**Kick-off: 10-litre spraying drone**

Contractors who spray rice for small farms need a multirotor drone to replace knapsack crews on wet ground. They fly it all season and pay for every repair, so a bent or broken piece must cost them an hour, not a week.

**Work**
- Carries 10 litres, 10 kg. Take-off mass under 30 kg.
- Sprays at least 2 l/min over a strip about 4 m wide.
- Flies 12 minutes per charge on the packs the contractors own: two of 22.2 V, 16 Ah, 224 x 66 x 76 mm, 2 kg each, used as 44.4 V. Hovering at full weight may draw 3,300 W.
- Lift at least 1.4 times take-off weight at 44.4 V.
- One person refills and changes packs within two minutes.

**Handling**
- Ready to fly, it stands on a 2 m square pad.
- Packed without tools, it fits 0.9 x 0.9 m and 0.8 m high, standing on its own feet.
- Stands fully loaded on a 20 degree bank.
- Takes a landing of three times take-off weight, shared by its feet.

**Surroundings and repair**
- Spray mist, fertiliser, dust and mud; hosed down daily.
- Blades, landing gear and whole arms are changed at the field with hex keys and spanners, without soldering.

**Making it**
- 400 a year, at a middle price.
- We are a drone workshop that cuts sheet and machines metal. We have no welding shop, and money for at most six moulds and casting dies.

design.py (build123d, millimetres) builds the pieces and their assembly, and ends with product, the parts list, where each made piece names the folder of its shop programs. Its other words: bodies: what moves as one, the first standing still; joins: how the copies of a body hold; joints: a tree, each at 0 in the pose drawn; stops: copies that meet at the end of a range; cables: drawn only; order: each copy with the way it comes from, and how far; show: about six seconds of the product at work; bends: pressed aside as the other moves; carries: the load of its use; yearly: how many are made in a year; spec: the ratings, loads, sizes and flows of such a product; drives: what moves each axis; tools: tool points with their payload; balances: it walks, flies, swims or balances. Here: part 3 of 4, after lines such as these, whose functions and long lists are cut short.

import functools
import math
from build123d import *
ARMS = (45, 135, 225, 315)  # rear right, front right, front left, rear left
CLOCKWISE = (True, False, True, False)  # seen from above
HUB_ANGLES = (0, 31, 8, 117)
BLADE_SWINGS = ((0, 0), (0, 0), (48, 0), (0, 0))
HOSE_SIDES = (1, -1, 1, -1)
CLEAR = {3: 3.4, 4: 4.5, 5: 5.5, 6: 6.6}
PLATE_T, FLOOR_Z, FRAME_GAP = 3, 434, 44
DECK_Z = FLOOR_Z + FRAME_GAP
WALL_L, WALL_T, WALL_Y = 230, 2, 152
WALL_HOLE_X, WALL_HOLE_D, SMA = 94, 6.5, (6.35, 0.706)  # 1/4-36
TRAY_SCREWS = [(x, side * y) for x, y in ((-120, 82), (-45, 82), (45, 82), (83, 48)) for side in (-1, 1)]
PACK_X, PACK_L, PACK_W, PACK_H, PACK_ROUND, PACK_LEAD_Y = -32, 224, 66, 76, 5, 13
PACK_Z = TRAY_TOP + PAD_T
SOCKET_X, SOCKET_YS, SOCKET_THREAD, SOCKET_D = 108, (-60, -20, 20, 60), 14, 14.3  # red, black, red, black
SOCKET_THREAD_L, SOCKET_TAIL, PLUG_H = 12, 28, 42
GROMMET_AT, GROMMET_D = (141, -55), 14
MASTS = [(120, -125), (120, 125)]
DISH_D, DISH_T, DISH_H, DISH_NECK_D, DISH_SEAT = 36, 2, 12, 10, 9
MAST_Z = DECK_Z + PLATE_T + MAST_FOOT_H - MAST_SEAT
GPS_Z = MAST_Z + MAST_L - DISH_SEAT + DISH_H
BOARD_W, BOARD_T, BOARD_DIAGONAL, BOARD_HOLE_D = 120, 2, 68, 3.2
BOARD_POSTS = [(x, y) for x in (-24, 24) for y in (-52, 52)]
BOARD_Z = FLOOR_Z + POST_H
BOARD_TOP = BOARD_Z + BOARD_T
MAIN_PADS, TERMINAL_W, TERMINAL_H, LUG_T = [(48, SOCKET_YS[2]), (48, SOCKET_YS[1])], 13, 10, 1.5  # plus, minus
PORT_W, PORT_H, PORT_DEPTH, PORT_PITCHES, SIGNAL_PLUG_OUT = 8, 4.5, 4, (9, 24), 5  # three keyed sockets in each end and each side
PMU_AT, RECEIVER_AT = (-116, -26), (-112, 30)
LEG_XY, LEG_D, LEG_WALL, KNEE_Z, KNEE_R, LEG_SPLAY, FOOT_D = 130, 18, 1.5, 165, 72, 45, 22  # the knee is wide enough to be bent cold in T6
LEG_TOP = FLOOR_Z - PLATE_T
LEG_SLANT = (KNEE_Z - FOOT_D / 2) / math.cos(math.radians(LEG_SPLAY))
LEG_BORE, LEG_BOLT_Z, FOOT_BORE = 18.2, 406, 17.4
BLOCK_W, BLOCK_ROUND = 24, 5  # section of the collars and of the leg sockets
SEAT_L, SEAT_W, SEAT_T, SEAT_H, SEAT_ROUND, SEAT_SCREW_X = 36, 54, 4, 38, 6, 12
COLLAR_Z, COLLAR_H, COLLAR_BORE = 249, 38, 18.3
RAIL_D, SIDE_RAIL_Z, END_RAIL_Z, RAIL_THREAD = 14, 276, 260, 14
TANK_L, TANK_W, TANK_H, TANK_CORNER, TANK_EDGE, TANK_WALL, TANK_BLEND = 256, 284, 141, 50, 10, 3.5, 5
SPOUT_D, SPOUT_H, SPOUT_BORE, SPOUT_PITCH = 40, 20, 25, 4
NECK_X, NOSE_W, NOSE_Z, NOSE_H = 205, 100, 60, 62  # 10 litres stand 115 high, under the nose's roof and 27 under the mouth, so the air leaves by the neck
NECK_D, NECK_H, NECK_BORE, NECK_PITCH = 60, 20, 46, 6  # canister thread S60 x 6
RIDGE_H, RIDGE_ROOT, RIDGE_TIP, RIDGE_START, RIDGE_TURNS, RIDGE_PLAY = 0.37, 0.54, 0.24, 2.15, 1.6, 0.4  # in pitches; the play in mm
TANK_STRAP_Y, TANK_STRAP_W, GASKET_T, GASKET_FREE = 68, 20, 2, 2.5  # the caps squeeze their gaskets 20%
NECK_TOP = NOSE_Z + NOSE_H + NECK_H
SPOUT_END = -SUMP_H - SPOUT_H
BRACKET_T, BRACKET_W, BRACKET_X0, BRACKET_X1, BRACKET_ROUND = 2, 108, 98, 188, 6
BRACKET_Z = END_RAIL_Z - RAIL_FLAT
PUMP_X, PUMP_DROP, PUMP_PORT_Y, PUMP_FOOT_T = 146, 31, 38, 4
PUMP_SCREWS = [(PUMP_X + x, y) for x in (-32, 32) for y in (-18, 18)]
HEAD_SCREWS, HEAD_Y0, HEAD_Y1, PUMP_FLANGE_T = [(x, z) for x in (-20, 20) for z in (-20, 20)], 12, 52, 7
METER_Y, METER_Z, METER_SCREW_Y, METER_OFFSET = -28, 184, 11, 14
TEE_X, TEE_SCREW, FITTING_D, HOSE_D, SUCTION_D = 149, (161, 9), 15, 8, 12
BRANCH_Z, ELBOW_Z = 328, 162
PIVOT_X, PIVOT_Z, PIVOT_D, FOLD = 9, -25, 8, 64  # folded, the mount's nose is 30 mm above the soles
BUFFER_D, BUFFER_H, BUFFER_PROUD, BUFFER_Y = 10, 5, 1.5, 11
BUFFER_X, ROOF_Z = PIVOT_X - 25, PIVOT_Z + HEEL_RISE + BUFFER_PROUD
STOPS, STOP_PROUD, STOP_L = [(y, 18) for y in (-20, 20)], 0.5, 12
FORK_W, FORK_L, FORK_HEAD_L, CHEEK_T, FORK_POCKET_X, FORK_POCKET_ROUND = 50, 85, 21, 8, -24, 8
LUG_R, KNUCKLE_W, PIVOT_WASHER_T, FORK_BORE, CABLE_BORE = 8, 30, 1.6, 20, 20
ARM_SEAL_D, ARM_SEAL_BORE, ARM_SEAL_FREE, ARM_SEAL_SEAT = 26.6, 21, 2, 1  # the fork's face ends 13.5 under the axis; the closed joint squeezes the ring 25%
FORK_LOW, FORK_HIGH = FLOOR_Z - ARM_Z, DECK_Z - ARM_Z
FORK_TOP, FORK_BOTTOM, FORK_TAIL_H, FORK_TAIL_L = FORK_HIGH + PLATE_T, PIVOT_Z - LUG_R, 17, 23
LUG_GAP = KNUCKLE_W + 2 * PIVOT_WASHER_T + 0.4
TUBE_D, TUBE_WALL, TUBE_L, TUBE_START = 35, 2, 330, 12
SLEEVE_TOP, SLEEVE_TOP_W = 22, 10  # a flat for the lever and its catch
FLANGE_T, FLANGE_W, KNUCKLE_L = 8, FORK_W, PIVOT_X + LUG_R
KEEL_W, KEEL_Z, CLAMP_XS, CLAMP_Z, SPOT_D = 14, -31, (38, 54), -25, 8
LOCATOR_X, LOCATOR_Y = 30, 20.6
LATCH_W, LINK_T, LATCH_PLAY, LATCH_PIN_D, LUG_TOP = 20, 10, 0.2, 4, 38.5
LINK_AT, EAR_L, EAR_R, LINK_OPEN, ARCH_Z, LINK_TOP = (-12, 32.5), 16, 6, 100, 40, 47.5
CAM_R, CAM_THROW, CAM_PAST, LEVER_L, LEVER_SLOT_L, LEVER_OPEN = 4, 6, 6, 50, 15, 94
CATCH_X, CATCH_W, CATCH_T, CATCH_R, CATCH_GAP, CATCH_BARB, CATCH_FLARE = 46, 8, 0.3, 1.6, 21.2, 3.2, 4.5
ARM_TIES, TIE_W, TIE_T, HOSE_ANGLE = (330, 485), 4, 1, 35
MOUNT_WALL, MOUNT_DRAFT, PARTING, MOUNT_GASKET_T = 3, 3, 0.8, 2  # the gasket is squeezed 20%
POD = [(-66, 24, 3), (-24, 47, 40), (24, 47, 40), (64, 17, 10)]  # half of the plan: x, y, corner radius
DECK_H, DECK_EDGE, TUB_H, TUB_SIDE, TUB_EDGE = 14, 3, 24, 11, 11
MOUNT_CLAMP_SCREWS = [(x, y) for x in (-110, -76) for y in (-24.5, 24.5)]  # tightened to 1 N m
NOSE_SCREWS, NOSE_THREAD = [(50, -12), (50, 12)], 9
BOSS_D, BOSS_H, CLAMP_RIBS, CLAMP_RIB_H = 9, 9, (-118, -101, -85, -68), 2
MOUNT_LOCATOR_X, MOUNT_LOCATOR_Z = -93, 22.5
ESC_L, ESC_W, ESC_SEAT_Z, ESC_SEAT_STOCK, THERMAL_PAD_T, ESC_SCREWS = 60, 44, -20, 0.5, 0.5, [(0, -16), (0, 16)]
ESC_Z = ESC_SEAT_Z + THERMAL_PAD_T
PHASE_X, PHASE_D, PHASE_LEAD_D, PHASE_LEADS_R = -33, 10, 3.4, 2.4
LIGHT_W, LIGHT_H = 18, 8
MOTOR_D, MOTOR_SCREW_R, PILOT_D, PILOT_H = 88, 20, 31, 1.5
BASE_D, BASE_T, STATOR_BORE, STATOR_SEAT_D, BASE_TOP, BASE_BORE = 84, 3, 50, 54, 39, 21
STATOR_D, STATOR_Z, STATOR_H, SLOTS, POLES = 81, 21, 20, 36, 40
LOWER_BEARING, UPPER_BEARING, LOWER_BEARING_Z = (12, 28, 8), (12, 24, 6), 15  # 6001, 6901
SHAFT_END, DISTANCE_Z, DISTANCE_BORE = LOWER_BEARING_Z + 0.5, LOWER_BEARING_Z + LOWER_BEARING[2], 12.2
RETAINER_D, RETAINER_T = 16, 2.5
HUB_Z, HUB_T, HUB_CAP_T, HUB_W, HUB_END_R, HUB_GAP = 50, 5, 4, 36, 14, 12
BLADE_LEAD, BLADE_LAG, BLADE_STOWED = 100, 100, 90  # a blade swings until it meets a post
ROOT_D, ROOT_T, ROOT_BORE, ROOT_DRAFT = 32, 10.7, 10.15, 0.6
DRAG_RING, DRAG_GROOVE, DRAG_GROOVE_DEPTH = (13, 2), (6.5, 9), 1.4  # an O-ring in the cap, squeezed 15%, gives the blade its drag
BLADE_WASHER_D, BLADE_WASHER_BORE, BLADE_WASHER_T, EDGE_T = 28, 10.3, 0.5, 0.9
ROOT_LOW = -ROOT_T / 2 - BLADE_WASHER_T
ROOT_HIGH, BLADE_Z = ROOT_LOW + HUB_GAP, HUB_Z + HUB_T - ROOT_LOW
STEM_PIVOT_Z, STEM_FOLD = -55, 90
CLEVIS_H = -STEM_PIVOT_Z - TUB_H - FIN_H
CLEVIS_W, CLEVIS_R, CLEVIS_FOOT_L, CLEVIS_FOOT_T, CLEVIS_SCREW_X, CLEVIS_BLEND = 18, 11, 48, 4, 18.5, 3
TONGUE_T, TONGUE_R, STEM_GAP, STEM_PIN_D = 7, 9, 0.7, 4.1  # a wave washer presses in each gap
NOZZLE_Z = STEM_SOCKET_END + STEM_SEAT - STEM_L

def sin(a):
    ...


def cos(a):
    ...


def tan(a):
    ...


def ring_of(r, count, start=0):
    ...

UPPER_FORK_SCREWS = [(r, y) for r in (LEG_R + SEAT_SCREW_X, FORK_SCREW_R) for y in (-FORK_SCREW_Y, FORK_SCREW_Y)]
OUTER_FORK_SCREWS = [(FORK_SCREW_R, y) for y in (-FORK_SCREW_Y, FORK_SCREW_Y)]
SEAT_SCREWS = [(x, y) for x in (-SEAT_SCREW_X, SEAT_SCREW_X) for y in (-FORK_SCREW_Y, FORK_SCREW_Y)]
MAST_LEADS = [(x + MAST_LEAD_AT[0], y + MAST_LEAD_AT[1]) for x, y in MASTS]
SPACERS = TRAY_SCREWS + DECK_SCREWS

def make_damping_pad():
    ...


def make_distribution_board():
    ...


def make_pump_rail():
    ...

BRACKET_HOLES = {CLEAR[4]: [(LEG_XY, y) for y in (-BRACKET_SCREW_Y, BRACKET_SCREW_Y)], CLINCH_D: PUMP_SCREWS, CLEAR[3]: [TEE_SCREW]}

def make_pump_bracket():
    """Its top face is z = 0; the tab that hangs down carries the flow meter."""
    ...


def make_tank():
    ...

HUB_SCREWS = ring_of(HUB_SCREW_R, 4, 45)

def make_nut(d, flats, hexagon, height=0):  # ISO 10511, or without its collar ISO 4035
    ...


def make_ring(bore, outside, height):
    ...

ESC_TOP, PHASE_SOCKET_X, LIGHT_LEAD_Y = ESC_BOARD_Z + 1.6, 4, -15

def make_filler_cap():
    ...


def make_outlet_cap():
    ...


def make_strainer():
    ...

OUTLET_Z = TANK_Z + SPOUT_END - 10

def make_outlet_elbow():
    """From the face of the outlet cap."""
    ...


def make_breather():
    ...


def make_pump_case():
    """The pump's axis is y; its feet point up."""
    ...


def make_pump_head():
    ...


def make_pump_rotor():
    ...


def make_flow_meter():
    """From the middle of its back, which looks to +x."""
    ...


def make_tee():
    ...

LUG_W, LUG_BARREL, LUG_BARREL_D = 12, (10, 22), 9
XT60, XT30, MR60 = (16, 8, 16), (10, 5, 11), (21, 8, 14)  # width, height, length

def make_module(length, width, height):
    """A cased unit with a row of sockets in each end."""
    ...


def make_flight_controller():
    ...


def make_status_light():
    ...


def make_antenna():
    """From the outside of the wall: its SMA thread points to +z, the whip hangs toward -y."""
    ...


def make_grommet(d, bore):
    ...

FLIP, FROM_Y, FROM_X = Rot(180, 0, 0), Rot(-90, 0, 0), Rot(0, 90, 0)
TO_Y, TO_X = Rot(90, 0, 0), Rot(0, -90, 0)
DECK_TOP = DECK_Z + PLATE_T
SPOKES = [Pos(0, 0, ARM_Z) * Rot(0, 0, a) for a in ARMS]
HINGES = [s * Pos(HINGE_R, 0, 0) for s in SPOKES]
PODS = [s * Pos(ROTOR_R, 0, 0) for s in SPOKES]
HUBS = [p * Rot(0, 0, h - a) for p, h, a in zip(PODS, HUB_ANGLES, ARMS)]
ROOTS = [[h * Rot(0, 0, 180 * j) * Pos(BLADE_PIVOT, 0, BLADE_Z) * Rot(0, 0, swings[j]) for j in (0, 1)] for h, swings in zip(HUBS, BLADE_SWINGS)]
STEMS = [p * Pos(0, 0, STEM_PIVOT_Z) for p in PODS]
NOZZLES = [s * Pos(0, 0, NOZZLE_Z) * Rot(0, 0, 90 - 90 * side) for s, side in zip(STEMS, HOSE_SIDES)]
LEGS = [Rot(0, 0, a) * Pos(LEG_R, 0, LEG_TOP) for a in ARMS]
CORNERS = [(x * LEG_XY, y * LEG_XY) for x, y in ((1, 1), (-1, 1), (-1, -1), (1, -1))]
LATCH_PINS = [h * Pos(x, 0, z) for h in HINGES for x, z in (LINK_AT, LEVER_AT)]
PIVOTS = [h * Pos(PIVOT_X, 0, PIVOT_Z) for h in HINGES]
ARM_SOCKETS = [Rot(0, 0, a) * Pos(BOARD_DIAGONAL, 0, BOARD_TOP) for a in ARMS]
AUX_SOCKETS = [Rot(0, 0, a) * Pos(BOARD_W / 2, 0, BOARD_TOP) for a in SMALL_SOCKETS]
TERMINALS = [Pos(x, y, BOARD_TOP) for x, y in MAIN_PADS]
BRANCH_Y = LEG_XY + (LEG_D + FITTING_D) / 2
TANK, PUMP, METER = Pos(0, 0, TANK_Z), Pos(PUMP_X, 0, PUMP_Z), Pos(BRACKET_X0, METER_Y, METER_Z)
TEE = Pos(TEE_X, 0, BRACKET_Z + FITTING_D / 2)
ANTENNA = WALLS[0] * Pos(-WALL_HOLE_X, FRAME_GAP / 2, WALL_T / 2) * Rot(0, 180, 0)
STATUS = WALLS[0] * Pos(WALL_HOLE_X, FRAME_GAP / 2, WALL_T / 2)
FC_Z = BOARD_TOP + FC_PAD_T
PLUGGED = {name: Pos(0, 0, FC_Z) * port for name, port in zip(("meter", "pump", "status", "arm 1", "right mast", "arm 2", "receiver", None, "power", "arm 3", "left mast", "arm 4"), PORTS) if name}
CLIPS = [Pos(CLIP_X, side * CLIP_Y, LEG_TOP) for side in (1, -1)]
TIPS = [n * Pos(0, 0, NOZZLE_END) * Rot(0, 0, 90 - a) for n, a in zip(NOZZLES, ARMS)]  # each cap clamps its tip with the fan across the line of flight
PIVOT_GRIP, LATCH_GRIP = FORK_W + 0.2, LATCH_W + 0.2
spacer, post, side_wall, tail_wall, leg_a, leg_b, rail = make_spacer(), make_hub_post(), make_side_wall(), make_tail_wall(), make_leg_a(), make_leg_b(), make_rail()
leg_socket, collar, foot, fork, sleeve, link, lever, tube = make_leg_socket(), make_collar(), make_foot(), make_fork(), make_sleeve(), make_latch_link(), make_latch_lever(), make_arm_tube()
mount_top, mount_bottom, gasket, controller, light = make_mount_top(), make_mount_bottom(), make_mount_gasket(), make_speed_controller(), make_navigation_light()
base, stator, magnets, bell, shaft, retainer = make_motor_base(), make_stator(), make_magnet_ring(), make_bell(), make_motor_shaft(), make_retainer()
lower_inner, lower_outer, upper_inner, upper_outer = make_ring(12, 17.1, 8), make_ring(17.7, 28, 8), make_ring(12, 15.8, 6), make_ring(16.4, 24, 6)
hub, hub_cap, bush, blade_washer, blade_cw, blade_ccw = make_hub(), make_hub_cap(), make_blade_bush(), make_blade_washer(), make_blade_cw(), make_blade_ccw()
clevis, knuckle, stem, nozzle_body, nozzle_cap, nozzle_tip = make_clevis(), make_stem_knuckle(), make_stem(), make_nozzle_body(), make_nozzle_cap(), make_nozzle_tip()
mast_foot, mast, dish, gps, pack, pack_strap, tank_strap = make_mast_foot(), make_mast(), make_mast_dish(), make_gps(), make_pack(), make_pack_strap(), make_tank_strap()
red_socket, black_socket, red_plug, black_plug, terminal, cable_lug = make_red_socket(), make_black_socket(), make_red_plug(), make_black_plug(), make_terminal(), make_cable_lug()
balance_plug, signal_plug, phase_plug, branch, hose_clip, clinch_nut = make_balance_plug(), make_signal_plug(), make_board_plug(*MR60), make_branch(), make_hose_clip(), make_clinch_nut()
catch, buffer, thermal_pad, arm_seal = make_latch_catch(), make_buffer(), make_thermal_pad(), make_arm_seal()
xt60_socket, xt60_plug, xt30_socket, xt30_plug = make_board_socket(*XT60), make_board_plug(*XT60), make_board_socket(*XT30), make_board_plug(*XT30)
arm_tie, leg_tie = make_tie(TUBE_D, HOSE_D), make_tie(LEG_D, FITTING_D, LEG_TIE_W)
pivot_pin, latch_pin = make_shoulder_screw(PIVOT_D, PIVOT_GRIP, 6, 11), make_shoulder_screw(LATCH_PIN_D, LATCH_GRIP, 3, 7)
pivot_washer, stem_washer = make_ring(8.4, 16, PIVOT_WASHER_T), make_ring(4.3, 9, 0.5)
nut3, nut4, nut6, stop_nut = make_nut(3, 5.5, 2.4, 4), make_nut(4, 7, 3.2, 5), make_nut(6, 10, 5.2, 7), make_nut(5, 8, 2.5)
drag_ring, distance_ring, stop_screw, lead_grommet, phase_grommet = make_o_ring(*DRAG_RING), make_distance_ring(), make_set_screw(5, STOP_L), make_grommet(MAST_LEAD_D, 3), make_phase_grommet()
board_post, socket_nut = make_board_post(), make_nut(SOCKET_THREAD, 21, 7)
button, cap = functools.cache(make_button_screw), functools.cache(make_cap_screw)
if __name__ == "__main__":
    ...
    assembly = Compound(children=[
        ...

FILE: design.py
        *[Pos(x, y, MAST_Z) * mast for x, y in MASTS],  # Mast
        *[Pos(x, y, GPS_Z - DISH_H) * dish for x, y in MASTS],  # Mast dish
        *[Pos(x, y, GPS_Z) * gps for x, y in MASTS],  # Satellite antenna
        ANTENNA * make_antenna(),  # Whip antenna-1
        ANTENNA * Pos(0, 0, WALL_T) * make_nut(SMA[0], 8, 2),  # Antenna nut-1
        STATUS * make_status_light(),  # Status light-1
        Pos(*GROMMET_AT, LEG_TOP) * make_grommet(GROMMET_D, 10),  # Grommet-1
        *[Pos(x, y, DECK_Z) * lead_grommet for x, y in MAST_LEADS],  # Deck grommet
        Pos(0, 0, BOARD_Z) * make_distribution_board(),  # Distribution board-1
        *[Pos(x, y, FLOOR_Z) * board_post for x, y in BOARD_POSTS],  # Board post
        *[Pos(x, y, LEG_TOP) * FLIP * button(3, 20) for x, y in BOARD_POSTS],  # Board screw
        *[Pos(x, y, BOARD_TOP) * nut3 for x, y in BOARD_POSTS],  # Board nut
        *[p * terminal for p in TERMINALS],  # Terminal
        *[p * Pos(0, 0, TERMINAL_H) * cable_lug for p in TERMINALS],  # Cable lug
        *[p * Pos(0, 0, TERMINAL_H + LUG_T) * button(6, 10) for p in TERMINALS],  # Terminal screw
        *[p * xt60_socket for p in ARM_SOCKETS],  # Arm socket
        *[p * xt60_plug for p in ARM_SOCKETS],  # Arm plug
        *[p * xt30_socket for p in AUX_SOCKETS],  # Small socket
        *[p * xt30_plug for p in AUX_SOCKETS],  # Small plug
        Pos(0, 0, BOARD_TOP) * make_damping_pad(),  # Damping pad-1
        Pos(0, 0, FC_Z) * make_flight_controller(),  # Flight controller-1
        *[p * signal_plug for p in PLUGGED.values()],  # Signal plug
        Pos(*PMU_AT, FLOOR_Z) * make_module(44, 34, 14),  # Power module-1
        Pos(*RECEIVER_AT, FLOOR_Z) * make_module(46, 30, 13),  # Receiver-1
        *[p * leg_a for p in LEGS[0::2]],  # Leg A
        *[p * leg_b for p in LEGS[1::2]],  # Leg B
        *[p * Pos(0, 0, KNEE_Z - LEG_TOP) * Rot(0, -LEG_SPLAY, 0) * Pos(0, 0, -LEG_SLANT) * foot for p in LEGS],  # Foot
        *[p * leg_socket for p in LEGS],  # Leg socket
        *[p * Pos(x, y, -SEAT_T) * FLIP * button(4, 16) for p in LEGS for x, y in SEAT_SCREWS],  # Socket screw
        *[p * Pos(0, BLOCK_W / 2, LEG_BOLT_Z - LEG_TOP) * FROM_Y * button(4, 30) for p in LEGS],  # Leg bolt
        *[p * Pos(0, -BLOCK_W / 2, LEG_BOLT_Z - LEG_TOP) * TO_Y * nut4 for p in LEGS],  # Leg nut
        *[Pos(x, y, COLLAR_Z) * collar for x, y in CORNERS],  # Collar
        *[p * rail for p in (Pos(0, LEG_XY, SIDE_RAIL_Z), Pos(0, -LEG_XY, SIDE_RAIL_Z), Pos(-LEG_XY, 0, END_RAIL_Z) * Rot(0, 0, 90))],  # Rail
        Pos(LEG_XY, 0, END_RAIL_Z) * Rot(0, 0, 90) * make_pump_rail(),  # Pump rail-1
        *[Pos(x, y, z) * way * Pos(0, 0, BLOCK_W / 2) * button(5, 35) for x, y in CORNERS for z, way in ((SIDE_RAIL_Z, FROM_X if x > 0 else TO_X), (END_RAIL_Z, FROM_Y if y > 0 else TO_Y))],  # Rail screw
        TANK * make_tank(),  # Tank-1
        *[TANK * Pos(0, y, 0) * tank_strap for y in (-TANK_STRAP_Y, TANK_STRAP_Y)],  # Tank strap
        *[p * hose_clip for p in CLIPS],  # Hose clip
        TANK * Pos(NECK_X, 0, NECK_TOP) * make_filler_cap(),  # Filler cap-1
        TANK * Pos(NECK_X, 0, NECK_TOP + GASKET_T - GASKET_FREE) * make_ring(NECK_BORE, NECK_D + 2 * RIDGE_PLAY, GASKET_FREE),  # Filler gasket-1
        TANK * Pos(0, 0, TANK_H) * make_breather(),  # Breather-1
        TANK * Pos(0, 0, SPOUT_END) * make_strainer(),  # Strainer-1
        TANK * Pos(0, 0, SPOUT_END) * FLIP * make_outlet_cap(),  # Outlet cap-1
        Pos(0, 0, OUTLET_Z) * make_outlet_elbow(),  # Outlet elbow-1
        Pos(0, 0, BRACKET_Z) * make_pump_bracket(),  # Pump bracket-1
        *[Pos(x, y, BRACKET_Z - BRACKET_T) * FLIP * button(4, 12) for x, y in BRACKET_HOLES[CLEAR[4]]],  # Bracket screw
        *[Pos(x, y, BRACKET_Z) * clinch_nut for x, y in PUMP_SCREWS],  # Clinch nut
        PUMP * make_pump_case(),  # Pump case-1
        PUMP * make_pump_head(),  # Pump head-1
        PUMP * make_pump_rotor(),  # Pump rotor-1
        *[PUMP * Pos(x, HEAD_Y1, z) * FROM_Y * cap(3, 45) for x, z in HEAD_SCREWS],  # Head screw
        *[Pos(x, y, BRACKET_Z - BRACKET_T - PUMP_FOOT_T) * FLIP * button(4, 10) for x, y in PUMP_SCREWS],  # Pump screw
        METER * make_flow_meter(),  # Flow meter-1
        *[METER * Pos(BRACKET_T, y, 0) * FROM_X * button(3, 8) for y in (-METER_SCREW_Y, METER_SCREW_Y)],  # Meter screw
        TEE * make_tee(),  # Tee-1
        Pos(*TEE_SCREW, BRACKET_Z - BRACKET_T) * FLIP * button(3, 8),  # Tee screw-1
        *[Pos(LEG_XY, side * BRANCH_Y, BRANCH_Z) * branch for side in (1, -1)],  # Branch
        *[Pos(LEG_XY, side * LEG_XY, BRANCH_Z + 10) * Rot(0, 0, 90 * side) * leg_tie for side in (1, -1)],  # Leg tie
        *[h * fork for h in HINGES],  # Fork
        *[h * Pos(BUFFER_X, y, ROOF_Z - BUFFER_PROUD) * buffer for h in HINGES for y in (-BUFFER_Y, BUFFER_Y)],  # Fold buffer
        *[s * Pos(r, y, FORK_TOP) * button(4, 12) for s in SPOKES for r, y in UPPER_FORK_SCREWS],  # Upper fork screw
        *[s * Pos(r, y, FORK_LOW - PLATE_T) * FLIP * button(4, 12) for s in SPOKES for r, y in OUTER_FORK_SCREWS],  # Lower fork screw
        *[p * Pos(0, FORK_W / 2, 0) * FROM_Y * pivot_pin for p in PIVOTS],  # Pivot pin
        *[p * Pos(0, FORK_W / 2 - PIVOT_GRIP, 0) * TO_Y * nut6 for p in PIVOTS],  # Pivot nut
        *[p * way * Pos(0, 0, LUG_GAP / 2 - PIVOT_WASHER_T) * pivot_washer for p in PIVOTS for way in (FROM_Y, TO_Y)],  # Pivot washer
        *[h * link for h in HINGES],  # Latch link
        *[h * lever for h in HINGES],  # Latch lever
        *[p * Pos(0, LATCH_W / 2, 0) * FROM_Y * latch_pin for p in LATCH_PINS],  # Latch pin
        *[p * Pos(0, LATCH_W / 2 - LATCH_GRIP, 0) * TO_Y * nut3 for p in LATCH_PINS],  # Latch nut
        *[h * Pos(ARM_SEAL_SEAT, 0, 0) * TO_X * arm_seal for h in HINGES],  # Arm seal
        *[h * sleeve for h in HINGES],  # Sleeve
        *[h * Pos(x, KEEL_W / 2, CLAMP_Z) * FROM_Y * cap(4, 14) for h in HINGES for x in CLAMP_XS],  # Clamp screw
        *[h * Pos(LOCATOR_X, 0, 0) * way * Pos(0, 0, LOCATOR_Y) * button(3, 6) for h in HINGES for way in (FROM_Y, TO_Y)],  # Sleeve locator
        *[h * Pos(STOP_L - STOP_PROUD, y, z) * FROM_X * stop_screw for h in HINGES for y, z in STOPS],  # Stop screw
        *[h * Pos(FLANGE_T, y, z) * FROM_X * stop_nut for h in HINGES for y, z in STOPS],  # Stop nut
        *[h * Pos(CATCH_X, 0, SLEEVE_TOP) * catch for h in HINGES],  # Latch catch
        *[h * Pos(CATCH_X, 0, SLEEVE_TOP + CATCH_T) * button(3, 4) for h in HINGES],  # Catch screw
        *[h * Pos(TUBE_START, 0, 0) * tube for h in HINGES],  # Arm tube
        *[s * Pos(r, 0, 0) * Rot(side * HOSE_ANGLE, 0, 0) * FROM_X * arm_tie for s, side in zip(SPOKES, HOSE_SIDES) for r in ARM_TIES],  # Arm tie
        *[p * mount_top for p in PODS],  # Mount top
        *[p * mount_bottom for p in PODS],  # Mount bottom
        *[p * gasket for p in PODS],  # Mount gasket
        *[p * Pos(x, y, BOSS_H) * cap(4, 16) for p in PODS for x, y in MOUNT_CLAMP_SCREWS],  # Mount screw
        *[p * Pos(x, y, DECK_H) * button(4, 22) for p in PODS for x, y in NOSE_SCREWS],  # Nose screw
        *[p * Pos(MOUNT_LOCATOR_X, 0, MOUNT_LOCATOR_Z) * button(4, 8) for p in PODS],  # Mount locator
        *[p * controller for p in PODS],  # Speed controller
        *[p * Pos(0, 0, ESC_SEAT_Z) * thermal_pad for p in PODS],  # Thermal pad
        *[p * Pos(x, y, ESC_Z + 2) * button(4, 10) for p in PODS for x, y in ESC_SCREWS],  # Controller screw
        *[p * Pos(PHASE_SOCKET_X, 0, ESC_TOP) * phase_plug for p in PODS],  # Phase plug
        *[p * Pos(POD[-1][0], 0, -LIGHT_H) * light for p in PODS],  # Navigation light
        *[p * base for p in PODS],  # Motor base
        *[p * Pos(x, y, DECK_H - MOUNT_WALL) * FLIP * button(4, 12) for p in PODS for x, y in ring_of(MOTOR_SCREW_R, 4, 45)],  # Motor screw
        *[p * Pos(PHASE_X, 0, DECK_H - MOUNT_WALL) * phase_grommet for p in PODS],  # Phase grommet
        *[p * stator for p in PODS],  # Stator
        *[p * Pos(0, 0, LOWER_BEARING_Z) * lower_outer for p in PODS],  # Lower outer ring
        *[p * Pos(0, 0, LOWER_BEARING_Z) * lower_inner for p in PODS],  # Lower inner ring
        *[p * Pos(0, 0, BASE_TOP - UPPER_BEARING[2]) * upper_outer for p in PODS],  # Upper outer ring
        *[p * Pos(0, 0, BASE_TOP - UPPER_BEARING[2]) * upper_inner for p in PODS],  # Upper inner ring
        *[h * Pos(0, 0, DISTANCE_Z) * distance_ring for h in HUBS],  # Distance ring
        *[h * magnets for h in HUBS],  # Magnet ring
        *[h * bell for h in HUBS],  # Bell
        *[h * shaft for h in HUBS],  # Motor shaft
        *[h * Pos(0, 0, LOWER_BEARING_Z) * retainer for h in HUBS],  # Retainer
        *[h * Pos(0, 0, LOWER_BEARING_Z - RETAINER_T) * FLIP * button(5, 12) for h in HUBS],  # Retainer screw
        *[h * Pos(0, 0, HUB_Z) * hub for h in HUBS],  # Hub
        *[h * Pos(x, y, HUB_Z + HUB_T) * post for h in HUBS for x, y in HUB_SCREWS],  # Hub post
        *[h * Pos(0, 0, HUB_Z + HUB_T + HUB_GAP) * hub_cap for h in HUBS],  # Hub cap
        *[h * Pos(x, y, HUB_Z + HUB_T + HUB_GAP + HUB_CAP_T) * button(3, 30) for h in HUBS for x, y in HUB_SCREWS],  # Hub screw
        *[r * Pos(0, 0, ROOT_LOW - HUB_T) * bush for pair in ROOTS for r in pair],  # Blade bush
        *[r * Pos(0, 0, z) * blade_washer for pair in ROOTS for r in pair for z in (ROOT_LOW, ROOT_T / 2)],  # Blade washer
        *[r * Pos(0, 0, (ROOT_T / 2 + BLADE_WASHER_T + ROOT_HIGH + DRAG_GROOVE_DEPTH) / 2) * drag_ring for pair in ROOTS for r in pair],  # Drag ring
        *[r * Pos(0, 0, ROOT_HIGH + HUB_CAP_T) * button(5, 12) for pair in ROOTS for r in pair],  # Blade bolt
        *[r * blade_cw for pair in ROOTS[0::2] for r in pair],  # Blade CW
        *[r * blade_ccw for pair in ROOTS[1::2] for r in pair],  # Blade CCW
        *[s * clevis for s in STEMS],  # Clevis
        *[s * Pos(x, 0, CLEVIS_H - CLEVIS_FOOT_T) * FLIP * button(4, 10) for s in STEMS for x in (-CLEVIS_SCREW_X, CLEVIS_SCREW_X)],  # Clevis screw
        *[s * Pos(0, CLEVIS_W / 2, 0) * FROM_Y * button(4, 25) for s in STEMS],  # Stem bolt
        *[s * Pos(0, -CLEVIS_W / 2, 0) * TO_Y * nut4 for s in STEMS],  # Stem nut
        *[s * way * Pos(0, 0, TONGUE_T / 2) * stem_washer for s in STEMS for way in (FROM_Y, TO_Y)],  # Stem washer
        *[s * knuckle for s in STEMS],  # Stem knuckle
        *[s * Pos(0, 0, NOZZLE_Z) * stem for s in STEMS],  # Stem
        *[n * nozzle_body for n in NOZZLES],  # Nozzle body
        *[p * nozzle_cap for p in TIPS],  # Nozzle cap
        *[p * nozzle_tip for p in TIPS],  # Nozzle tip
    ])


# ======== Product

def made(folder, material, finish, **more):
    return {"folder": folder, "material": material, "finish": finish, **more}


def bought(name, finish, grams, material="ABS", **more):
    return {"bought": name, "finish": finish, "grams": grams, "material": material, **more}


def standard(name, finish="stainless steel"):
    return {"bought": name, "finish": finish}


def thread(male, d, pitch, start, end):
    return {"male": male, "d": d, "pitch": pitch, "from": list(start), "to": list(end)}


def of(name, k=0, each=1):
    """The copies of a piece that belong to arm k."""
    return [f"{name}-{k * each + j + 1}" for j in range(each)]


def one(name, k=0):
    return f"{name}-{k + 1}"


def point(place, x=0, y=0, z=0):
    return [round(v, 3) for v in (place * Pos(x, y, z)).position]


def way_of(place, x, y, z):
    return [round(v, 5) for v in ((place * Pos(x, y, z)).position - place.position).normalized()]


ALUMINIUM, LAMINATE, STAINLESS = "aluminium 6061-T6", "phenolic laminate", "stainless steel 303"
CARBON, BLACK, SILVER, GREY, POWDER = "#1b1c1f plastic", "#17181a anodised aluminium", "aluminium", "#45484d anodised aluminium", "#17181a paint"

PACK_NAME, PUMP_NAME = "lithium-polymer pack 6S 22.2 V 16 Ah 15 C, 30 C in bursts, with balance lead, protection and thermistor", "diaphragm pump 5 l/min 3.5 bar with brushless motor 48 V 60 W and driver"
MOTOR_NAME = "frameless outrunner motor 8120, 36 slots, 40 magnets, 100 rpm/V, 48 V 3000 W"
CAP_NAME, NOZZLE_NAME = "tank cap S60 x 6 with one-way air valve and EPDM gasket", "spray nozzle with anti-drip valve, bayonet cap and 110-015 fan tip"
PIECES = {
    "Bottom plate": made("bottom_plate", LAMINATE, CARBON), "Top plate": made("top_plate", LAMINATE, CARBON), "Battery tray": made("battery_tray", LAMINATE, CARBON),
    "Side wall": made("side_wall", LAMINATE, CARBON), "Tail wall": made("tail_wall", LAMINATE, CARBON), "Spacer": made("spacer", ALUMINIUM, SILVER),
    "Hatch cover": made("hatch_cover", LAMINATE, CARBON), "Hatch seal": made("hatch_seal", "foam", "black rubber"), "Thermal pad": made("thermal_pad", "silicone", "grey rubber"),
    "Battery pad": made("battery_pad", "foam", "black rubber"), "Damping pad": made("damping_pad", "foam", "grey rubber"),
    "Mast foot": made("mast_foot", ALUMINIUM, BLACK), "Mast": made("mast", LAMINATE, CARBON), "Mast dish": made("mast_dish", ALUMINIUM, BLACK),
    "Distribution board": made("distribution_board", "FR4", "black plastic"), "Board post": made("board_post", ALUMINIUM, SILVER), "Hub post": made("hub_post", ALUMINIUM, SILVER),
    "Leg A": made("leg_a", ALUMINIUM, BLACK), "Leg B": made("leg_b", ALUMINIUM, BLACK), "Leg socket": made("leg_socket", ALUMINIUM, BLACK),
    "Collar": made("collar", "aluminium 6063-T6", BLACK), "Rail": made("rail", ALUMINIUM, BLACK), "Pump rail": made("pump_rail", ALUMINIUM, BLACK),
    "Tank": made("tank", "HDPE", "#ecd90c plastic"),
    "Pump bracket": made("pump_bracket", "aluminium 5052-H32", BLACK),
    "Fork": made("fork", ALUMINIUM, GREY), "Sleeve": made("sleeve", ALUMINIUM, SILVER), "Latch link": made("latch_link", ALUMINIUM, SILVER), "Latch lever": made("latch_lever", ALUMINIUM, SILVER),
    "Latch catch": made("latch_catch", "stainless spring steel 301", "stainless steel", flexible=True),
    "Arm tube": made("arm_tube", LAMINATE, "#2c2e33 plastic"), "Arm seal": made("arm_seal", "foam", "black rubber"),
    "Mount top": made("mount_top", "aluminium A380", POWDER), "Mount bottom": made("mount_bottom", "aluminium A380", POWDER), "Mount gasket": made("mount_gasket", "rubber EPDM", "black rubber"),
    "Motor base": made("motor_base", ALUMINIUM, BLACK), "Bell": made("bell", ALUMINIUM, BLACK), "Motor shaft": made("motor_shaft", STAINLESS, "stainless steel"), "Retainer": made("retainer", STAINLESS, "stainless steel"),
    "Distance ring": made("distance_ring", STAINLESS, "stainless steel"),
    "Hub": made("hub", "aluminium 7075-T6", BLACK), "Hub cap": made("hub_cap", "aluminium 7075-T6", BLACK), "Blade bush": made("blade_bush", STAINLESS, "stainless steel"), "Blade washer": made("blade_washer", "acetal (POM)", "#f2f2ee plastic"),
    "Blade CW": made("blade_cw", "PA6-GF30", "#4d535a plastic"), "Blade CCW": made("blade_ccw", "PA6-GF30", "#4d535a plastic"),
    "Clevis": made("clevis", ALUMINIUM, BLACK), "Stem knuckle": made("stem_knuckle", ALUMINIUM, BLACK), "Stem": made("stem", LAMINATE, CARBON),
    "Stator": bought(MOTOR_NAME, "copper", 400, "copper"),
    "Magnet ring": bought(MOTOR_NAME, POWDER, 125, "mild steel S235"),  # with its magnets
    "Lower outer ring": standard("BEARING 6001"), "Lower inner ring": standard("BEARING 6001"), "Upper outer ring": standard("BEARING 6901"), "Upper inner ring": standard("BEARING 6901"),
    "Speed controller": bought("sensorless speed controller board 48 V 80 A, 120 A peak, waterproof, with MR60 socket", "#1d5a34 plastic", 90, "FR4"),
    "Navigation light": bought("LED navigation light 5 V 0.5 W", "#dfe3d8 plastic", 4, "PC"),
    "Flight controller": bought("flight controller 5 V 5 W with gyros and barometer", "dark grey paint", 87, ALUMINIUM),
    "Power module": bought("power module 48 V to 5 V 3 A", "black plastic", 41), "Receiver": bought("radio receiver and telemetry link 2.4 GHz 5 V 1 W", "black plastic", 25),
    "Satellite antenna": bought("satellite receiver with compass 5 V 0.5 W", "#f2f2ee plastic", 45, "ASA"), "Status light": bought("LED status light 5 V 0.5 W", "light grey plastic", 14, "PC"),
    "Whip antenna": bought("whip antenna 2.4 GHz with bulkhead elbow", "black plastic", 22, threads=[thread(True, *SMA, (0, 0, 0), (0, 0, 8))]),
    "Antenna nut": bought("SMA nut 1/4-36", "brass", 0.4, "brass C360", threads=[thread(False, *SMA, (0, 0, 0), (0, 0, 2))]),
    "Pack": bought(PACK_NAME, "#aeb3ba plastic", 1990, "PVC"), "Balance plug": bought(PACK_NAME, "#f2f2ee plastic", 2, "PA6"),
    "Pack strap": bought("hook-and-loop strap 25 x 500 with buckle", "black fabric", 14, "fabric", flexible=True), "Tank strap": bought("webbing strap 20 x 700 with eyes and cam buckle", "black fabric", 19, "fabric", flexible=True),
    **{f"{c} socket": bought(f"shrouded panel socket M14 x 1, 8 mm {contact}, 250 A, {c.lower()}", f"{c.lower()} plastic", 16, "PA6", threads=[thread(True, SOCKET_THREAD, 1, (0, 0, 0), (0, 0, -SOCKET_THREAD_L))])
       for c, contact in (("Red", "pin"), ("Black", "sleeve"))},
    "Red plug": bought("AS250 anti-spark plug, 8 mm sleeve, 250 A, red", "red plastic", 16, "PA6"), "Black plug": bought("AS250 shrouded plug, 8 mm pin, 250 A, black", "black plastic", 16, "PA6"),
    "Terminal": bought("board terminal M6 with 25 pins, 250 A", "zinc steel", 13, "brass C360", threads=[thread(False, 6, 1, (0, 0, TERMINAL_H), (0, 0, 1))]),
    "Cable lug": bought("tinned crimp lug for 6 AWG, M6", "zinc steel", 6, "copper"),
    "Phase plug": bought("MR60 three-pole plug 60 A", "#e8b416 plastic", 5, "PA6"), "Signal plug": bought("keyed latching signal plug, 1.25 mm pitch", "#f2f2ee plastic", 0.3, "PA6"),
    "Fold buffer": bought("polyurethane buffer 10 x 5, 90 Shore A", "black rubber", 0.5, "TPE"), "Hose clip": bought("self-adhesive stand-off clip for 8 mm hose", "black plastic", 1, "PA6"),
    "Arm socket": bought("XT60PW board socket 60 A", "#e8b416 plastic", 4, "PA6"), "Arm plug": bought("XT60 plug 60 A", "#e8b416 plastic", 4, "PA6"),
    "Small socket": bought("XT30PW board socket 15 A", "#e8b416 plastic", 1.5, "PA6"), "Small plug": bought("XT30 plug 15 A", "#e8b416 plastic", 1.5, "PA6"),
    "Deck grommet": bought("split grommet 12 x 3 x 3", "black rubber", 1, "rubber EPDM"), "Phase grommet": bought("three-way wire seal for a 10 mm hole", "black rubber", 0.6, "rubber EPDM"),
    "Grommet": bought("split grommet 14 x 10 x 3", "black rubber", 1, "rubber EPDM"), "Foot": bought("rubber ferrule for 18 mm tube", "black rubber", 6, "rubber EPDM"),
    "Filler cap": bought(CAP_NAME, "#f2f2ee plastic", 30, "PP"), "Filler gasket": bought(CAP_NAME, "black rubber", 3, "rubber EPDM"),
    "Outlet cap": bought("tank outlet cap 40 x 4 with G1/4 port", "#f2f2ee plastic", 14, "PP", threads=[thread(False, 13.2, 1.337, (0, 0, GASKET_T), (0, 0, 10))]),
    "Strainer": bought("gasket strainer: EPDM washer 37 x 2.5 with a 50-mesh thimble", "black rubber", 5, "rubber EPDM"), "Breather": bought("snap-in membrane vent 8 mm with seal", "black plastic", 2, "PP"),
    "Outlet elbow": bought("long push-in swivel elbow G1/4 with O-ring, to 12 mm", "black plastic", 24, "acetal (POM)", threads=[thread(True, 13.2, 1.337, (0, 0, 0), (0, 0, 8))]),
    "Pump case": bought(PUMP_NAME, POWDER, 185, ALUMINIUM, threads=[thread(False, 3, 0.5, (x, HEAD_Y0, z), (x, HEAD_Y0 - PUMP_FLANGE_T, z)) for x, z in HEAD_SCREWS]),
    "Pump head": bought(PUMP_NAME, "#d9dad2 plastic", 105, "PA6"), "Pump rotor": bought(PUMP_NAME, "steel", 100, "steel C45"),
    "Flow meter": bought("turbine flow meter 5 V, 0.3 to 6 l/min, 8 mm push-in", "black plastic", 35, "acetal (POM)", threads=[thread(False, 3, 0.5, (0, y, 0), (-8, y, 0)) for y in (-METER_SCREW_Y, METER_SCREW_Y)]),
    "Tee": bought("push-in tee 8 mm with mounting boss", "black plastic", 14, "acetal (POM)", threads=[thread(False, 3, 0.5, (TEE_SCREW[0] - TEE_X, TEE_SCREW[1], -FITTING_D / 2), (TEE_SCREW[0] - TEE_X, TEE_SCREW[1], 1))]),
    "Branch": bought("push-in Y piece 8 mm", "#30364a plastic", 14, "acetal (POM)"),
    "Nozzle body": bought(NOZZLE_NAME, "black plastic", 42, "PA6"), "Nozzle cap": bought(NOZZLE_NAME, "#1e9be0 plastic", 16, "PA6"), "Nozzle tip": bought(NOZZLE_NAME, "#1e9be0 plastic", 2, "acetal (POM)"),
    "Arm tie": bought("cable tie 4 x 200", "black plastic", 1, "PA6", flexible=True), "Leg tie": bought("releasable cable tie 7.5 x 150", "black plastic", 2, "PA6", flexible=True),
    "Pivot pin": bought("shoulder screw 8 x 50, M6", "stainless steel", 28, "stainless steel 304", threads=[thread(True, 6, 1, (0, 0, -PIVOT_GRIP), (0, 0, -PIVOT_GRIP - 11))]),
    "Latch pin": bought("shoulder screw 4 x 20, M3", "stainless steel", 3, "stainless steel 304", threads=[thread(True, 3, 0.5, (0, 0, -LATCH_GRIP), (0, 0, -LATCH_GRIP - 7))]),
    "Pivot washer": standard("NYLON M8", "#f2f2ee plastic"), "Stem washer": standard("DIN137 M4"), "Drag ring": standard("ORING 13x2", "black rubber"), "Clinch nut": standard("CLINCH M4"),
    **{name: standard(size) for size, names in {
        "ISO7380 M3x8": ("Mast screw", "Meter screw", "Tee screw"), "ISO7380 M3x10": ("Spacer screw", "Deck screw"), "ISO7380 M3x14": ("Tray screw",), "ISO7380 M3x20": ("Board screw",), "ISO7380 M3x30": ("Hub screw",),
        "ISO7380 M3x4": ("Catch screw",), "ISO7380 M3x6": ("Sleeve locator",), "ISO7380 M4x8": ("Mount locator",), "ISO7380 M4x10": ("Pump screw", "Controller screw", "Clevis screw"),
        "ISO7380 M4x12": ("Upper fork screw", "Lower fork screw", "Bracket screw", "Motor screw"), "ISO7380 M4x16": ("Socket screw",), "ISO7380 M4x22": ("Nose screw",),
        "ISO7380 M4x25": ("Stem bolt",), "ISO7380 M4x30": ("Leg bolt",), "ISO7380 M5x12": ("Retainer screw", "Blade bolt"), "ISO7380 M5x35": ("Rail screw",), "ISO7380 M6x10": ("Terminal screw",),
        "ISO4026 M5x12": ("Stop screw",), "ISO4035 M5": ("Stop nut",), "ISO4035 M14x1": ("Socket nut",), "ISO4762 M3x45": ("Head screw",), "ISO4762 M4x14": ("Clamp screw",), "ISO4762 M4x16": ("Mount screw",),
        "ISO10511 M3": ("Board nut", "Latch nut"), "ISO10511 M4": ("Leg nut", "Stem nut"), "ISO7040 M6": ("Pivot nut",)}.items() for name in names},
}

FOUR = range(4)
SIDES = ("rear right", "front right", "front left", "rear left")
BLADES = [of("Blade CW" if CLOCKWISE[k] else "Blade CCW", k // 2, 2) for k in FOUR]
LEG_COPIES = [one("Leg B" if k % 2 else "Leg A", k // 2) for k in FOUR]
ARM_PIECES = {"Sleeve": 1, "Arm seal": 1, "Clamp screw": 2, "Sleeve locator": 2, "Stop screw": 2, "Stop nut": 2, "Latch catch": 1, "Catch screw": 1, "Thermal pad": 1, "Phase plug": 1,
              "Arm tube": 1, "Arm tie": 2, "Mount top": 1, "Mount bottom": 1, "Mount gasket": 1, "Mount screw": 4, "Nose screw": 2, "Mount locator": 1, "Speed controller": 1,
              "Controller screw": 2, "Navigation light": 1, "Motor base": 1, "Motor screw": 4, "Phase grommet": 1, "Stator": 1, "Lower outer ring": 1, "Upper outer ring": 1, "Clevis": 1, "Clevis screw": 2, "Stem bolt": 1, "Stem nut": 1, "Stem washer": 2}
ROTOR_PIECES = {"Bell": 1, "Magnet ring": 1, "Motor shaft": 1, "Lower inner ring": 1, "Upper inner ring": 1, "Distance ring": 1, "Retainer": 1, "Retainer screw": 1, "Hub": 1, "Hub post": 4, "Hub cap": 1, "Hub screw": 4, "Blade bush": 2, "Drag ring": 2, "Blade bolt": 2}
STEM_PIECES = {"Stem knuckle": 1, "Stem": 1, "Nozzle body": 1, "Nozzle cap": 1, "Nozzle tip": 1}
UP, DOWN = [0, 0, 1], [0, 0, -1]

bodies = {"frame": ["Bottom plate-1"], "pump rotor": ["Pump rotor-1"], "filler cap": ["Filler cap-1", "Filler gasket-1"]}
joints = [{"name": "pump", "type": "hinge", "on": "frame", "moves": "pump rotor", "at": point(PUMP), "axis": [0, 1, 0]},
          {"name": "filler", "type": "screw", "on": "frame", "moves": "filler cap", "at": point(TANK, NECK_X, 0, NECK_TOP), "axis": UP, "pitch": NECK_PITCH, "range": [0, 1080], "comes_out": True}]
drives = [{"joint": "pump", "by": ["Pump case-1", "Pump rotor-1"], "rated": 0.16, "peak": 0.3, "speed": 21000}]
joins = [["Battery pad-1", "Battery tray-1", "glue"], ["Hatch seal-1", "Top plate-1", "glue"], ["Damping pad-1", "Distribution board-1", "glue"], ["Flight controller-1", "Damping pad-1", "glue"], ["Power module-1", "Bottom plate-1", "glue"],
         ["Receiver-1", "Bottom plate-1", "glue"], ["Status light-1", "Tail wall-1", "glue"], ["Breather-1", "Tank-1", "snap"], *[[p, "Flight controller-1", "press"] for p in of("Signal plug", 0, len(PLUGGED))]]
stops, bends, stowed = [], [], {}
for j in (0, 1):
    joins += [[one("Mast", j), one("Mast foot", j), "glue"], [one("Mast", j), one("Mast dish", j), "glue"], [one("Satellite antenna", j), one("Mast dish", j), "glue"],
              [one("Small socket", j), "Distribution board-1", "solder"], [one("Small plug", j), one("Small socket", j), "press"],
              [one("Terminal", j), "Distribution board-1", "solder"], [one("Hose clip", j), "Bottom plate-1", "glue"],
              [one("Leg tie", j), one("Branch", j), "tie"], [one("Leg tie", j), LEG_COPIES[3 * j], "tie"],
              *[[one("Pack strap", j), p, "tie"] for p in of("Pack", 0, 2)], *[[one("Tank strap", j), p, "tie"] for p in ("Tank-1", "Rail-3", "Pump rail-1")],
              *[[one(f"{c} plug", j), one(f"{c} socket", j), "press"] for c in ("Red", "Black")]]
for k, side in enumerate(SIDES):
    arm, rotor, fold, spin_way = f"{side} arm", f"{side} rotor", f"{side} fold", -1 if CLOCKWISE[k] else 1
    across_arm, back = way_of(HINGES[k], 0, 1, 0), way_of(HINGES[k], 0, -1, 0)
    for body, table in ((arm, ARM_PIECES), (rotor, ROTOR_PIECES), (f"{side} stem", STEM_PIECES)):
        bodies[body] = [c for name, each in table.items() for c in of(name, k, each)]
    bodies[f"{side} link"], bodies[f"{side} lever"] = of("Latch link", k), [one("Latch lever", k), one("Latch pin", 2 * k + 1), one("Latch nut", 2 * k + 1)]
    parked = {rotor: (spin_way * (90 + ARMS[k] - HUB_ANGLES[k])) % 360, f"{side} blade 1": BLADE_STOWED - BLADE_SWINGS[k][0], f"{side} blade 2": -BLADE_STOWED - BLADE_SWINGS[k][1], f"{side} stem": STEM_FOLD, f"{side} lever": LEVER_OPEN}
    stowed.update(parked)
    joints += [
        {"name": fold, "type": "hinge", "on": "frame", "moves": arm, "at": point(PIVOTS[k]), "axis": across_arm, "range": [0, FOLD], "after": {**parked, f"{side} link": LINK_OPEN}, "holds_by": [one("Latch lever", k), one("Sleeve", k)]},
        {"name": f"{side} link", "type": "hinge", "on": "frame", "moves": f"{side} link", "at": point(LATCH_PINS[2 * k]), "axis": back, "range": [0, LINK_OPEN], "after": {f"{side} lever": LEVER_OPEN},
         "holds_by": "hand"},  # only while the lever is open; shut, the nose lies under the lug's lip
        {"name": f"{side} lever", "type": "hinge", "on": f"{side} link", "moves": f"{side} lever", "at": point(LATCH_PINS[2 * k + 1]), "axis": back, "range": [0, LEVER_OPEN], "holds_by": [one("Latch catch", k), one("Latch lever", k)]},
        {"name": rotor, "type": "hinge", "on": arm, "moves": rotor, "at": point(PODS[k], 0, 0, STATOR_Z), "axis": [0, 0, spin_way]},
        {"name": f"{side} stem", "type": "hinge", "on": arm, "moves": f"{side} stem", "at": point(STEMS[k]), "axis": across_arm, "range": [0, STEM_FOLD], "holds_by": [one("Stem washer", 2 * k), one("Stem knuckle", k)]}]
    for j in (0, 1):
        name, swing = f"{side} blade {j + 1}", BLADE_SWINGS[k][j]
        bodies[name] = [BLADES[k][j], *of("Blade washer", 2 * k + j, 2)]
        joints.append({"name": name, "type": "hinge", "on": rotor, "moves": name, "at": point(ROOTS[k][j]), "axis": UP, "range": sorted(spin_way * end - swing for end in (-BLADE_LAG, BLADE_LEAD)), "holds_by": [one("Drag ring", 2 * k + j), one("Blade washer", 4 * k + 2 * j + 1)]})
    drives.append({"joint": rotor, "by": [one("Stator", k), one("Magnet ring", k)], "rated": 3.3, "peak": 5, "speed": 26400})
    bends.append([one("Latch catch", k), one("Latch lever", k)])
    stops += [{"joint": fold, "at": 0, "between": [one("Stop screw", 2 * k), one("Fork", k)]}, {"joint": fold, "at": FOLD, "between": [one("Sleeve", k), one("Fold buffer", 2 * k)]}]
    stops += [{"joint": f"{side} stem", "at": at, "between": [one("Stem knuckle", k), one("Clevis", k)]} for at in (0, STEM_FOLD)]
    stops += [{"joint": f"{side} lever", "at": 0, "between": [one("Latch lever", k), one("Sleeve", k)]}, *[{"joint": f"{side} link", "at": at, "between": [one("Latch link", k), one("Fork", k)]} for at in (0, LINK_OPEN)]]
    joins += [[one(a, k), one(b, k), how] for a, b, how in (
        ("Arm seal", "Sleeve", "glue"), ("Sleeve", "Arm tube", "clamp"), ("Mount top", "Arm tube", "clamp"), ("Mount bottom", "Arm tube", "clamp"), ("Navigation light", "Mount bottom", "glue"), ("Stator", "Motor base", "glue"), ("Magnet ring", "Bell", "glue"),
        ("Motor shaft", "Bell", "press"), ("Lower outer ring", "Motor base", "press"), ("Upper outer ring", "Motor base", "press"), ("Lower inner ring", "Motor shaft", "press"), ("Upper inner ring", "Motor shaft", "press"),
        ("Phase grommet", "Mount top", "press"), ("Stem", "Stem knuckle", "glue"), ("Stem", "Nozzle body", "glue"), ("Arm plug", "Arm socket", "press"), ("Phase plug", "Speed controller", "press"))]
    joins += [[b, one("Fork", k), "glue"] for b in of("Fold buffer", k, 2)] + [[b, one("Hub", k), "press"] for b in of("Blade bush", k, 2)]
    joins += [[one("Foot", k), LEG_COPIES[k], "press"], [one("Arm socket", k), "Distribution board-1", "solder"], [one("Clinch nut", k), "Pump bracket-1", "press"], *[[t, one("Arm tube", k), "tie"] for t in of("Arm tie", k, 2)]]


def put(copies, way=None, travel=30):
    copies = [copies] if isinstance(copies, str) else list(copies)
    return {"put": copies, "from": way, "travel": travel} if way else {"put": copies}


def through_hatch(copy, *moves):
    return {"put": [copy], "path": [*moves, [0, 0, 50]]}


def group(name, steps, way, travel):
    return [{"group": name, "steps": steps}, put("@" + name, way, travel)]


def tied(copies):
    return [{"put": [c], "in_place": "tied"} for c in copies]


def arm_steps(k):
    """One arm is built aside from its motor, mount, tube and stem, and pinned to its fork."""
    out, inward, left, right = (way_of(HINGES[k], *w) for w in ((1, 0, 0), (-1, 0, 0), (0, 1, 0), (0, -1, 0)))
    n, c = k + 1, lambda name, each=1: of(name, k, each)
    bell = [put(c("Bell")), put(c("Motor shaft"), UP, 45), put(c("Magnet ring"), DOWN)]
    upper = [put(c("Motor base")), put(c("Upper outer ring") + c("Upper inner ring"), UP), put(c("Stator"), UP), *group(f"bell {n}", bell, UP, 45),
             put(c("Distance ring"), DOWN), put(c("Lower outer ring") + c("Lower inner ring"), DOWN), put(c("Retainer"), DOWN), put(c("Retainer screw"), DOWN),
             put(c("Mount top"), DOWN, 40), put(c("Motor screw", 4), DOWN), put(c("Phase grommet"), DOWN)]
    lower = [put(c("Mount bottom")), put(c("Thermal pad"), UP), put(c("Speed controller"), UP), put(c("Controller screw", 2), UP), put(c("Phase plug"), out, 10),
             put(c("Navigation light"), UP), put(c("Clevis"), DOWN), put(c("Clevis screw", 2), DOWN), put(c("Mount gasket"), UP)]
    nozzle = [put(c("Stem knuckle")), put(c("Stem"), DOWN), put(c("Nozzle body") + c("Nozzle cap") + c("Nozzle tip"), DOWN)]
    sleeve = [put(c("Sleeve")), put(c("Arm seal"), inward), put(c("Stop screw", 2), out, 15), put(c("Stop nut", 2), out, 10), put(c("Latch catch"), UP), put(c("Catch screw"), UP)]
    arm = [put(c("Arm tube")), *group(f"sleeve {n}", sleeve, inward, 60), put(one("Sleeve locator", 2 * k), left), put(one("Sleeve locator", 2 * k + 1), right), put(c("Clamp screw", 2), left),
           *group(f"motor {n}", upper, UP, 40), put(c("Mount locator"), UP),
           *group(f"tub {n}", lower, DOWN, 40), put(c("Mount screw", 4), UP), put(c("Nose screw", 2), UP, 40), *group(f"stem {n}", nozzle, DOWN, 30), put(c("Stem washer", 2), out),
           put(c("Stem bolt"), left), put(c("Stem nut"), right), *tied(c("Arm tie", 2))]
    swung = {"at": point(LATCH_PINS[2 * k + 1]), "axis": right, "angle": LEVER_OPEN}
    return [put(c("Fold buffer", 2), DOWN), *group(f"arm {n}", arm, out, 35), put(c("Pivot washer", 2), DOWN), put(c("Pivot pin"), left, 65), put(c("Pivot nut"), right),
            put(c("Latch link"), UP), put(one("Latch pin", 2 * k), left, 35), put(one("Latch nut", 2 * k), right),
            {**put(c("Latch lever"), UP), "turn": swung}, put(one("Latch pin", 2 * k + 1), left, 35), put(one("Latch nut", 2 * k + 1), right)]


def propeller_steps(k):
    c = lambda name, each=1: of(name, k, each)
    washers = c("Blade washer", 4)
    steps = [put(c("Hub")), put(c("Blade bush", 2), DOWN), put(c("Hub post", 4), UP), put(washers[0::2], UP), put(BLADES[k], UP), put(washers[1::2], UP), put(c("Drag ring", 2), UP), put(c("Hub cap"), UP), put(c("Blade bolt", 2), UP)]
    return [*group(f"propeller {k + 1}", steps, UP, 30), put(c("Hub screw", 4), UP, 35)]


order = [
    put(LEG_COPIES), put(of("Collar", 0, 4), UP, 200), *[put(one("Foot", k), way_of(LEGS[k], sin(LEG_SPLAY), 0, -cos(LEG_SPLAY)), 20) for k in FOUR], put(of("Rail", 0, 3) + ["Pump rail-1"], DOWN, 45),
    *[put(one("Rail screw", 2 * k + j), way, 40) for k, (x, y) in enumerate(CORNERS) for j, way in enumerate(([x / LEG_XY, 0, 0], [0, y / LEG_XY, 0]))],
    *group("bracket", [put("Pump bracket-1"), put(of("Clinch nut", 0, 4), UP), put("Flow meter-1", [-1, 0, 0]), put(of("Meter screw", 0, 2), [1, 0, 0]), put("Tee-1", UP), put("Tee screw-1", DOWN)], DOWN, 30),
    put(of("Bracket screw", 0, 2), DOWN), *group("pump", [put(["Pump case-1", "Pump head-1", "Pump rotor-1"]), put(of("Head screw", 0, 4), [0, 1, 0], 50)], DOWN, 60), put(of("Pump screw", 0, 4), DOWN),
    *group("tank", [put("Tank-1"), put("Breather-1", UP), put("Strainer-1", DOWN, 40), {**put("Outlet cap-1", DOWN, 14), "lead": SPOUT_PITCH, "at": point(TANK)}, put("Outlet elbow-1", DOWN),
                    {**put(["Filler cap-1", "Filler gasket-1"], UP, 20), "lead": NECK_PITCH, "at": point(TANK, NECK_X)}], UP, 290),
    *tied(of("Tank strap", 0, 2)), put("Branch-1", [0, 1, 0]), put("Branch-2", [0, -1, 0]), *tied(of("Leg tie", 0, 2)),
    *group("lower frame", [
        put("Bottom plate-1"), put("Grommet-1", UP), put(of("Hose clip", 0, 2), DOWN), put(of("Fork", 0, 4), UP, 45), put(of("Lower fork screw", 0, 8), DOWN), put(of("Leg socket", 0, 4), DOWN), put(of("Socket screw", 0, 16), DOWN),
        put(of("Spacer", 0, len(SPACERS)), UP), put(of("Spacer screw", 0, len(SPACERS)), DOWN), put(of("Board post", 0, 4), UP), put(of("Board screw", 0, 4), DOWN),
        *group("board", [put("Distribution board-1"), put(of("Arm socket", 0, 4) + of("Small socket", 0, 2) + of("Terminal", 0, 2), UP), put("Damping pad-1", UP), put("Flight controller-1", UP)], UP, 50),
        put(of("Board nut", 0, 4), UP), put(["Power module-1", "Receiver-1"], UP),
        *[put(one("Small plug", j), way_of(AUX_SOCKETS[j], 1, 0, 0), 10) for j in (0, 1)]], UP, 45),
    *[step for k in FOUR for step in (put(one("Leg bolt", k), way_of(LEGS[k], 0, 1, 0), 35), put(one("Leg nut", k), way_of(LEGS[k], 0, -1, 0), 10))],
    put(["Tail wall-1", *of("Side wall", 0, 3)], UP), put("Whip antenna-1", [1, 0, 0]), put("Antenna nut-1", [-1, 0, 0], 10), put("Status light-1", [1, 0, 0]),
    *group("deck", [put("Top plate-1"), put(of("Red socket", 0, 2) + of("Black socket", 0, 2), UP), put(of("Socket nut", 0, 4), DOWN), put(of("Mast foot", 0, 2), UP), put(of("Mast screw", 0, 6), DOWN)], UP, 40),
    put(of("Upper fork screw", 0, 16), UP), put(of("Deck screw", 0, 4), UP), *[step for k in FOUR for step in arm_steps(k)],
    put(of("Mast", 0, 2), UP), put(of("Mast dish", 0, 2), UP), put(of("Satellite antenna", 0, 2), UP), put(of("Deck grommet", 0, 2), UP),
    # The main, arm and signal leads are plugged or bolted through the open hatch
    put(of("Cable lug", 0, 2), UP), put(of("Terminal screw", 0, 2), UP),
    *[through_hatch(one("Arm plug", k), [9 * v for v in way_of(p, 1, 0, 0)], [0, 0, 18], [-15 * v for v in way_of(p, 1, 0, 0)]) for k, p in enumerate(ARM_SOCKETS)],
    *[through_hatch(one("Signal plug", k), [5 * v for v in way_of(p, 1, 0, 0)]) for k, p in enumerate(PLUGGED.values())],
    *[step for k in FOUR for step in propeller_steps(k)],
    put("Hatch seal-1", UP), put("Hatch cover-1", UP), *group("tray", [put("Battery tray-1"), put("Battery pad-1", UP), *tied(of("Pack strap", 0, 2))], UP, 30), put(of("Tray screw", 0, len(TRAY_SCREWS)), UP),
    *[put([one("Pack", j), one("Balance plug", j)], [-1, 0, 0], 240) for j in (0, 1)], put(of("Red plug", 0, 2) + of("Black plug", 0, 2), UP),
]


def cable(d, finish, *legs):
    """legs: (body, place, corners). Each corner is rounded as widely as its straights allow."""
    corners = [(body, (place * Pos(*p)).position) for body, place, points in legs for p in points]
    runs = [b[1] - a[1] for a, b in zip(corners, corners[1:])]
    bends = [0] + [tan(a.get_angle(b) / 2) for a, b in zip(runs, runs[1:])] + [0]
    fits = [run.length / max(a + b, 1e-6) for run, a, b in zip(runs, bends, bends[1:])]
    through = [(*corners[0], runs[0])]
    for k in range(1, len(runs)):
        reach = bends[k] * min(fits[k - 1], fits[k], 12 * d)
        through += [(corners[k][0], corners[k][1] + run.normalized() * reach * sign, run) for run, sign in ((runs[k - 1], -1), (runs[k], 1))]
    through.append((*corners[-1], runs[-1]))
    kept = [p for p, following in zip(through[1:], through[2:]) if min((p[1] - q[1]).length for q in (following, through[0])) > 1]
    return {"d": d, "finish": finish, "through": [[body, [round(v, 2) for v in p], [round(v, 4) for v in way.normalized()]] for body, p, way in [through[0], *kept, through[-1]]]}


def fixed(d, finish, *corners):
    return cable(d, finish, ("frame", Location(), corners))


# Supply: two 22.2 V 16 Ah packs in series; 44.4 V, 75 A hovering, 240 A peak. Their AS250 plugs are the hard stop: pulling one cuts every drive.
# The series link joins the two outer sockets, which the leads of one pack cannot span; the two inner ones feed the board.
# Each pack has its own protection. The motors' lines have no further fuse, as a blown one would drop the aircraft; the thin branches have.
#   44.4 V: deck sockets - 6 AWG leads - bolted lugs - distribution board - XT60 and a 12 AWG pair to each speed controller (19 A hovering, 60 A peak) - MR60 - three phase wires to its stator
#   44.4 V: distribution board - 5 A fuse - XT30 - pump with its own driver (1.4 A); distribution board - 2 A fuse - XT30 - power module
#   5 V, 3 A: power module - flight controller - receiver, two satellite antennas, status light, flow meter; each speed controller feeds its navigation light
#   Signals: flight controller - a pulse lead to each speed controller and to the pump; receiver - coax - whip antenna. The motors have no brakes or encoders.
# Liquid: sump - strainer - 12 mm hose - pump - flow meter - tee - a Y piece on each rear leg - 8 mm hoses - anti-drip valves - fan tips; 2.4 l/min at 3 bar
RED, DARK, HOSE = "#d8321e rubber", "black rubber", "#dcdcd0 plastic"
MAIN_D, ARM_LEAD_D, LEAD_D, SIGNAL_D = 8.5, 4.4, 2.2, 2.5
LOOP_FROM, LOOP_TO, LOOP_W = 106, 146, 42  # a slack loop in the frame pays out the 28 mm that the folding arm draws
PHASE_LOOP_X, PHASE_LOOP_Y, PHASE_PITCH = 36, 23, 4  # the phase wires' slack lets the mount's halves part by 100 mm with the plug in
PLUG_TOP, PACK_END, LEAD_Z, MAIN_Z, LINK_X = DECK_TOP + PLUG_H, PACK_X + PACK_L / 2, PACK_Z + PACK_H - 11, BOARD_TOP + TERMINAL_H + LUG_BARREL_D / 2, 141
PLUG_Z, WALL_HOLE_Z, TAIL_R = BOARD_TOP + XT30[1] / 2, FLOOR_Z + FRAME_GAP / 2, SOCKET_THREAD / 2 - 1
SMALL_PLUG_X, (DROP_X, DROP_Y), METER_X = BOARD_W / 2 + 0.8 * XT30[2], GROMMET_AT, BRACKET_X0 - METER_OFFSET
PACK_LEADS = [side * PACK_W / 2 + pole * PACK_LEAD_Y for side in (-1, 1) for pole in (-1, 1)]


def plugged(name, straight=12):
    """The first two corners of a lead that leaves the flight controller."""
    return [point(PLUGGED[name], SIGNAL_PLUG_OUT + run) for run in (0, straight)]


def dropped(x, y, top):
    """The corners of a lead that bends down above the bottom plate's grommet and passes straight through it."""
    return [(DROP_X + x, DROP_Y + y, z) for z in (top, FLOOR_Z + 2, 330)]


cables = [fixed(MAIN_D, finish, (PACK_END, start, LEAD_Z), (SOCKET_X, y, LEAD_Z), (SOCKET_X, y, PLUG_TOP)) for start, y, finish in zip(PACK_LEADS, SOCKET_YS, (RED, DARK, RED, DARK))]
cables += [fixed(MAIN_D, finish, (SOCKET_X - TAIL_R, y, MAIN_Z), (x + LUG_BARREL[1], y, MAIN_Z)) for (x, y), finish in zip(MAIN_PADS, (RED, DARK))]
cables += [fixed(MAIN_D, RED, *[(x, SOCKET_YS[j], MAIN_Z) for j, x in ((0, SOCKET_X + TAIL_R), (0, LINK_X), (3, LINK_X), (3, SOCKET_X + TAIL_R))])]
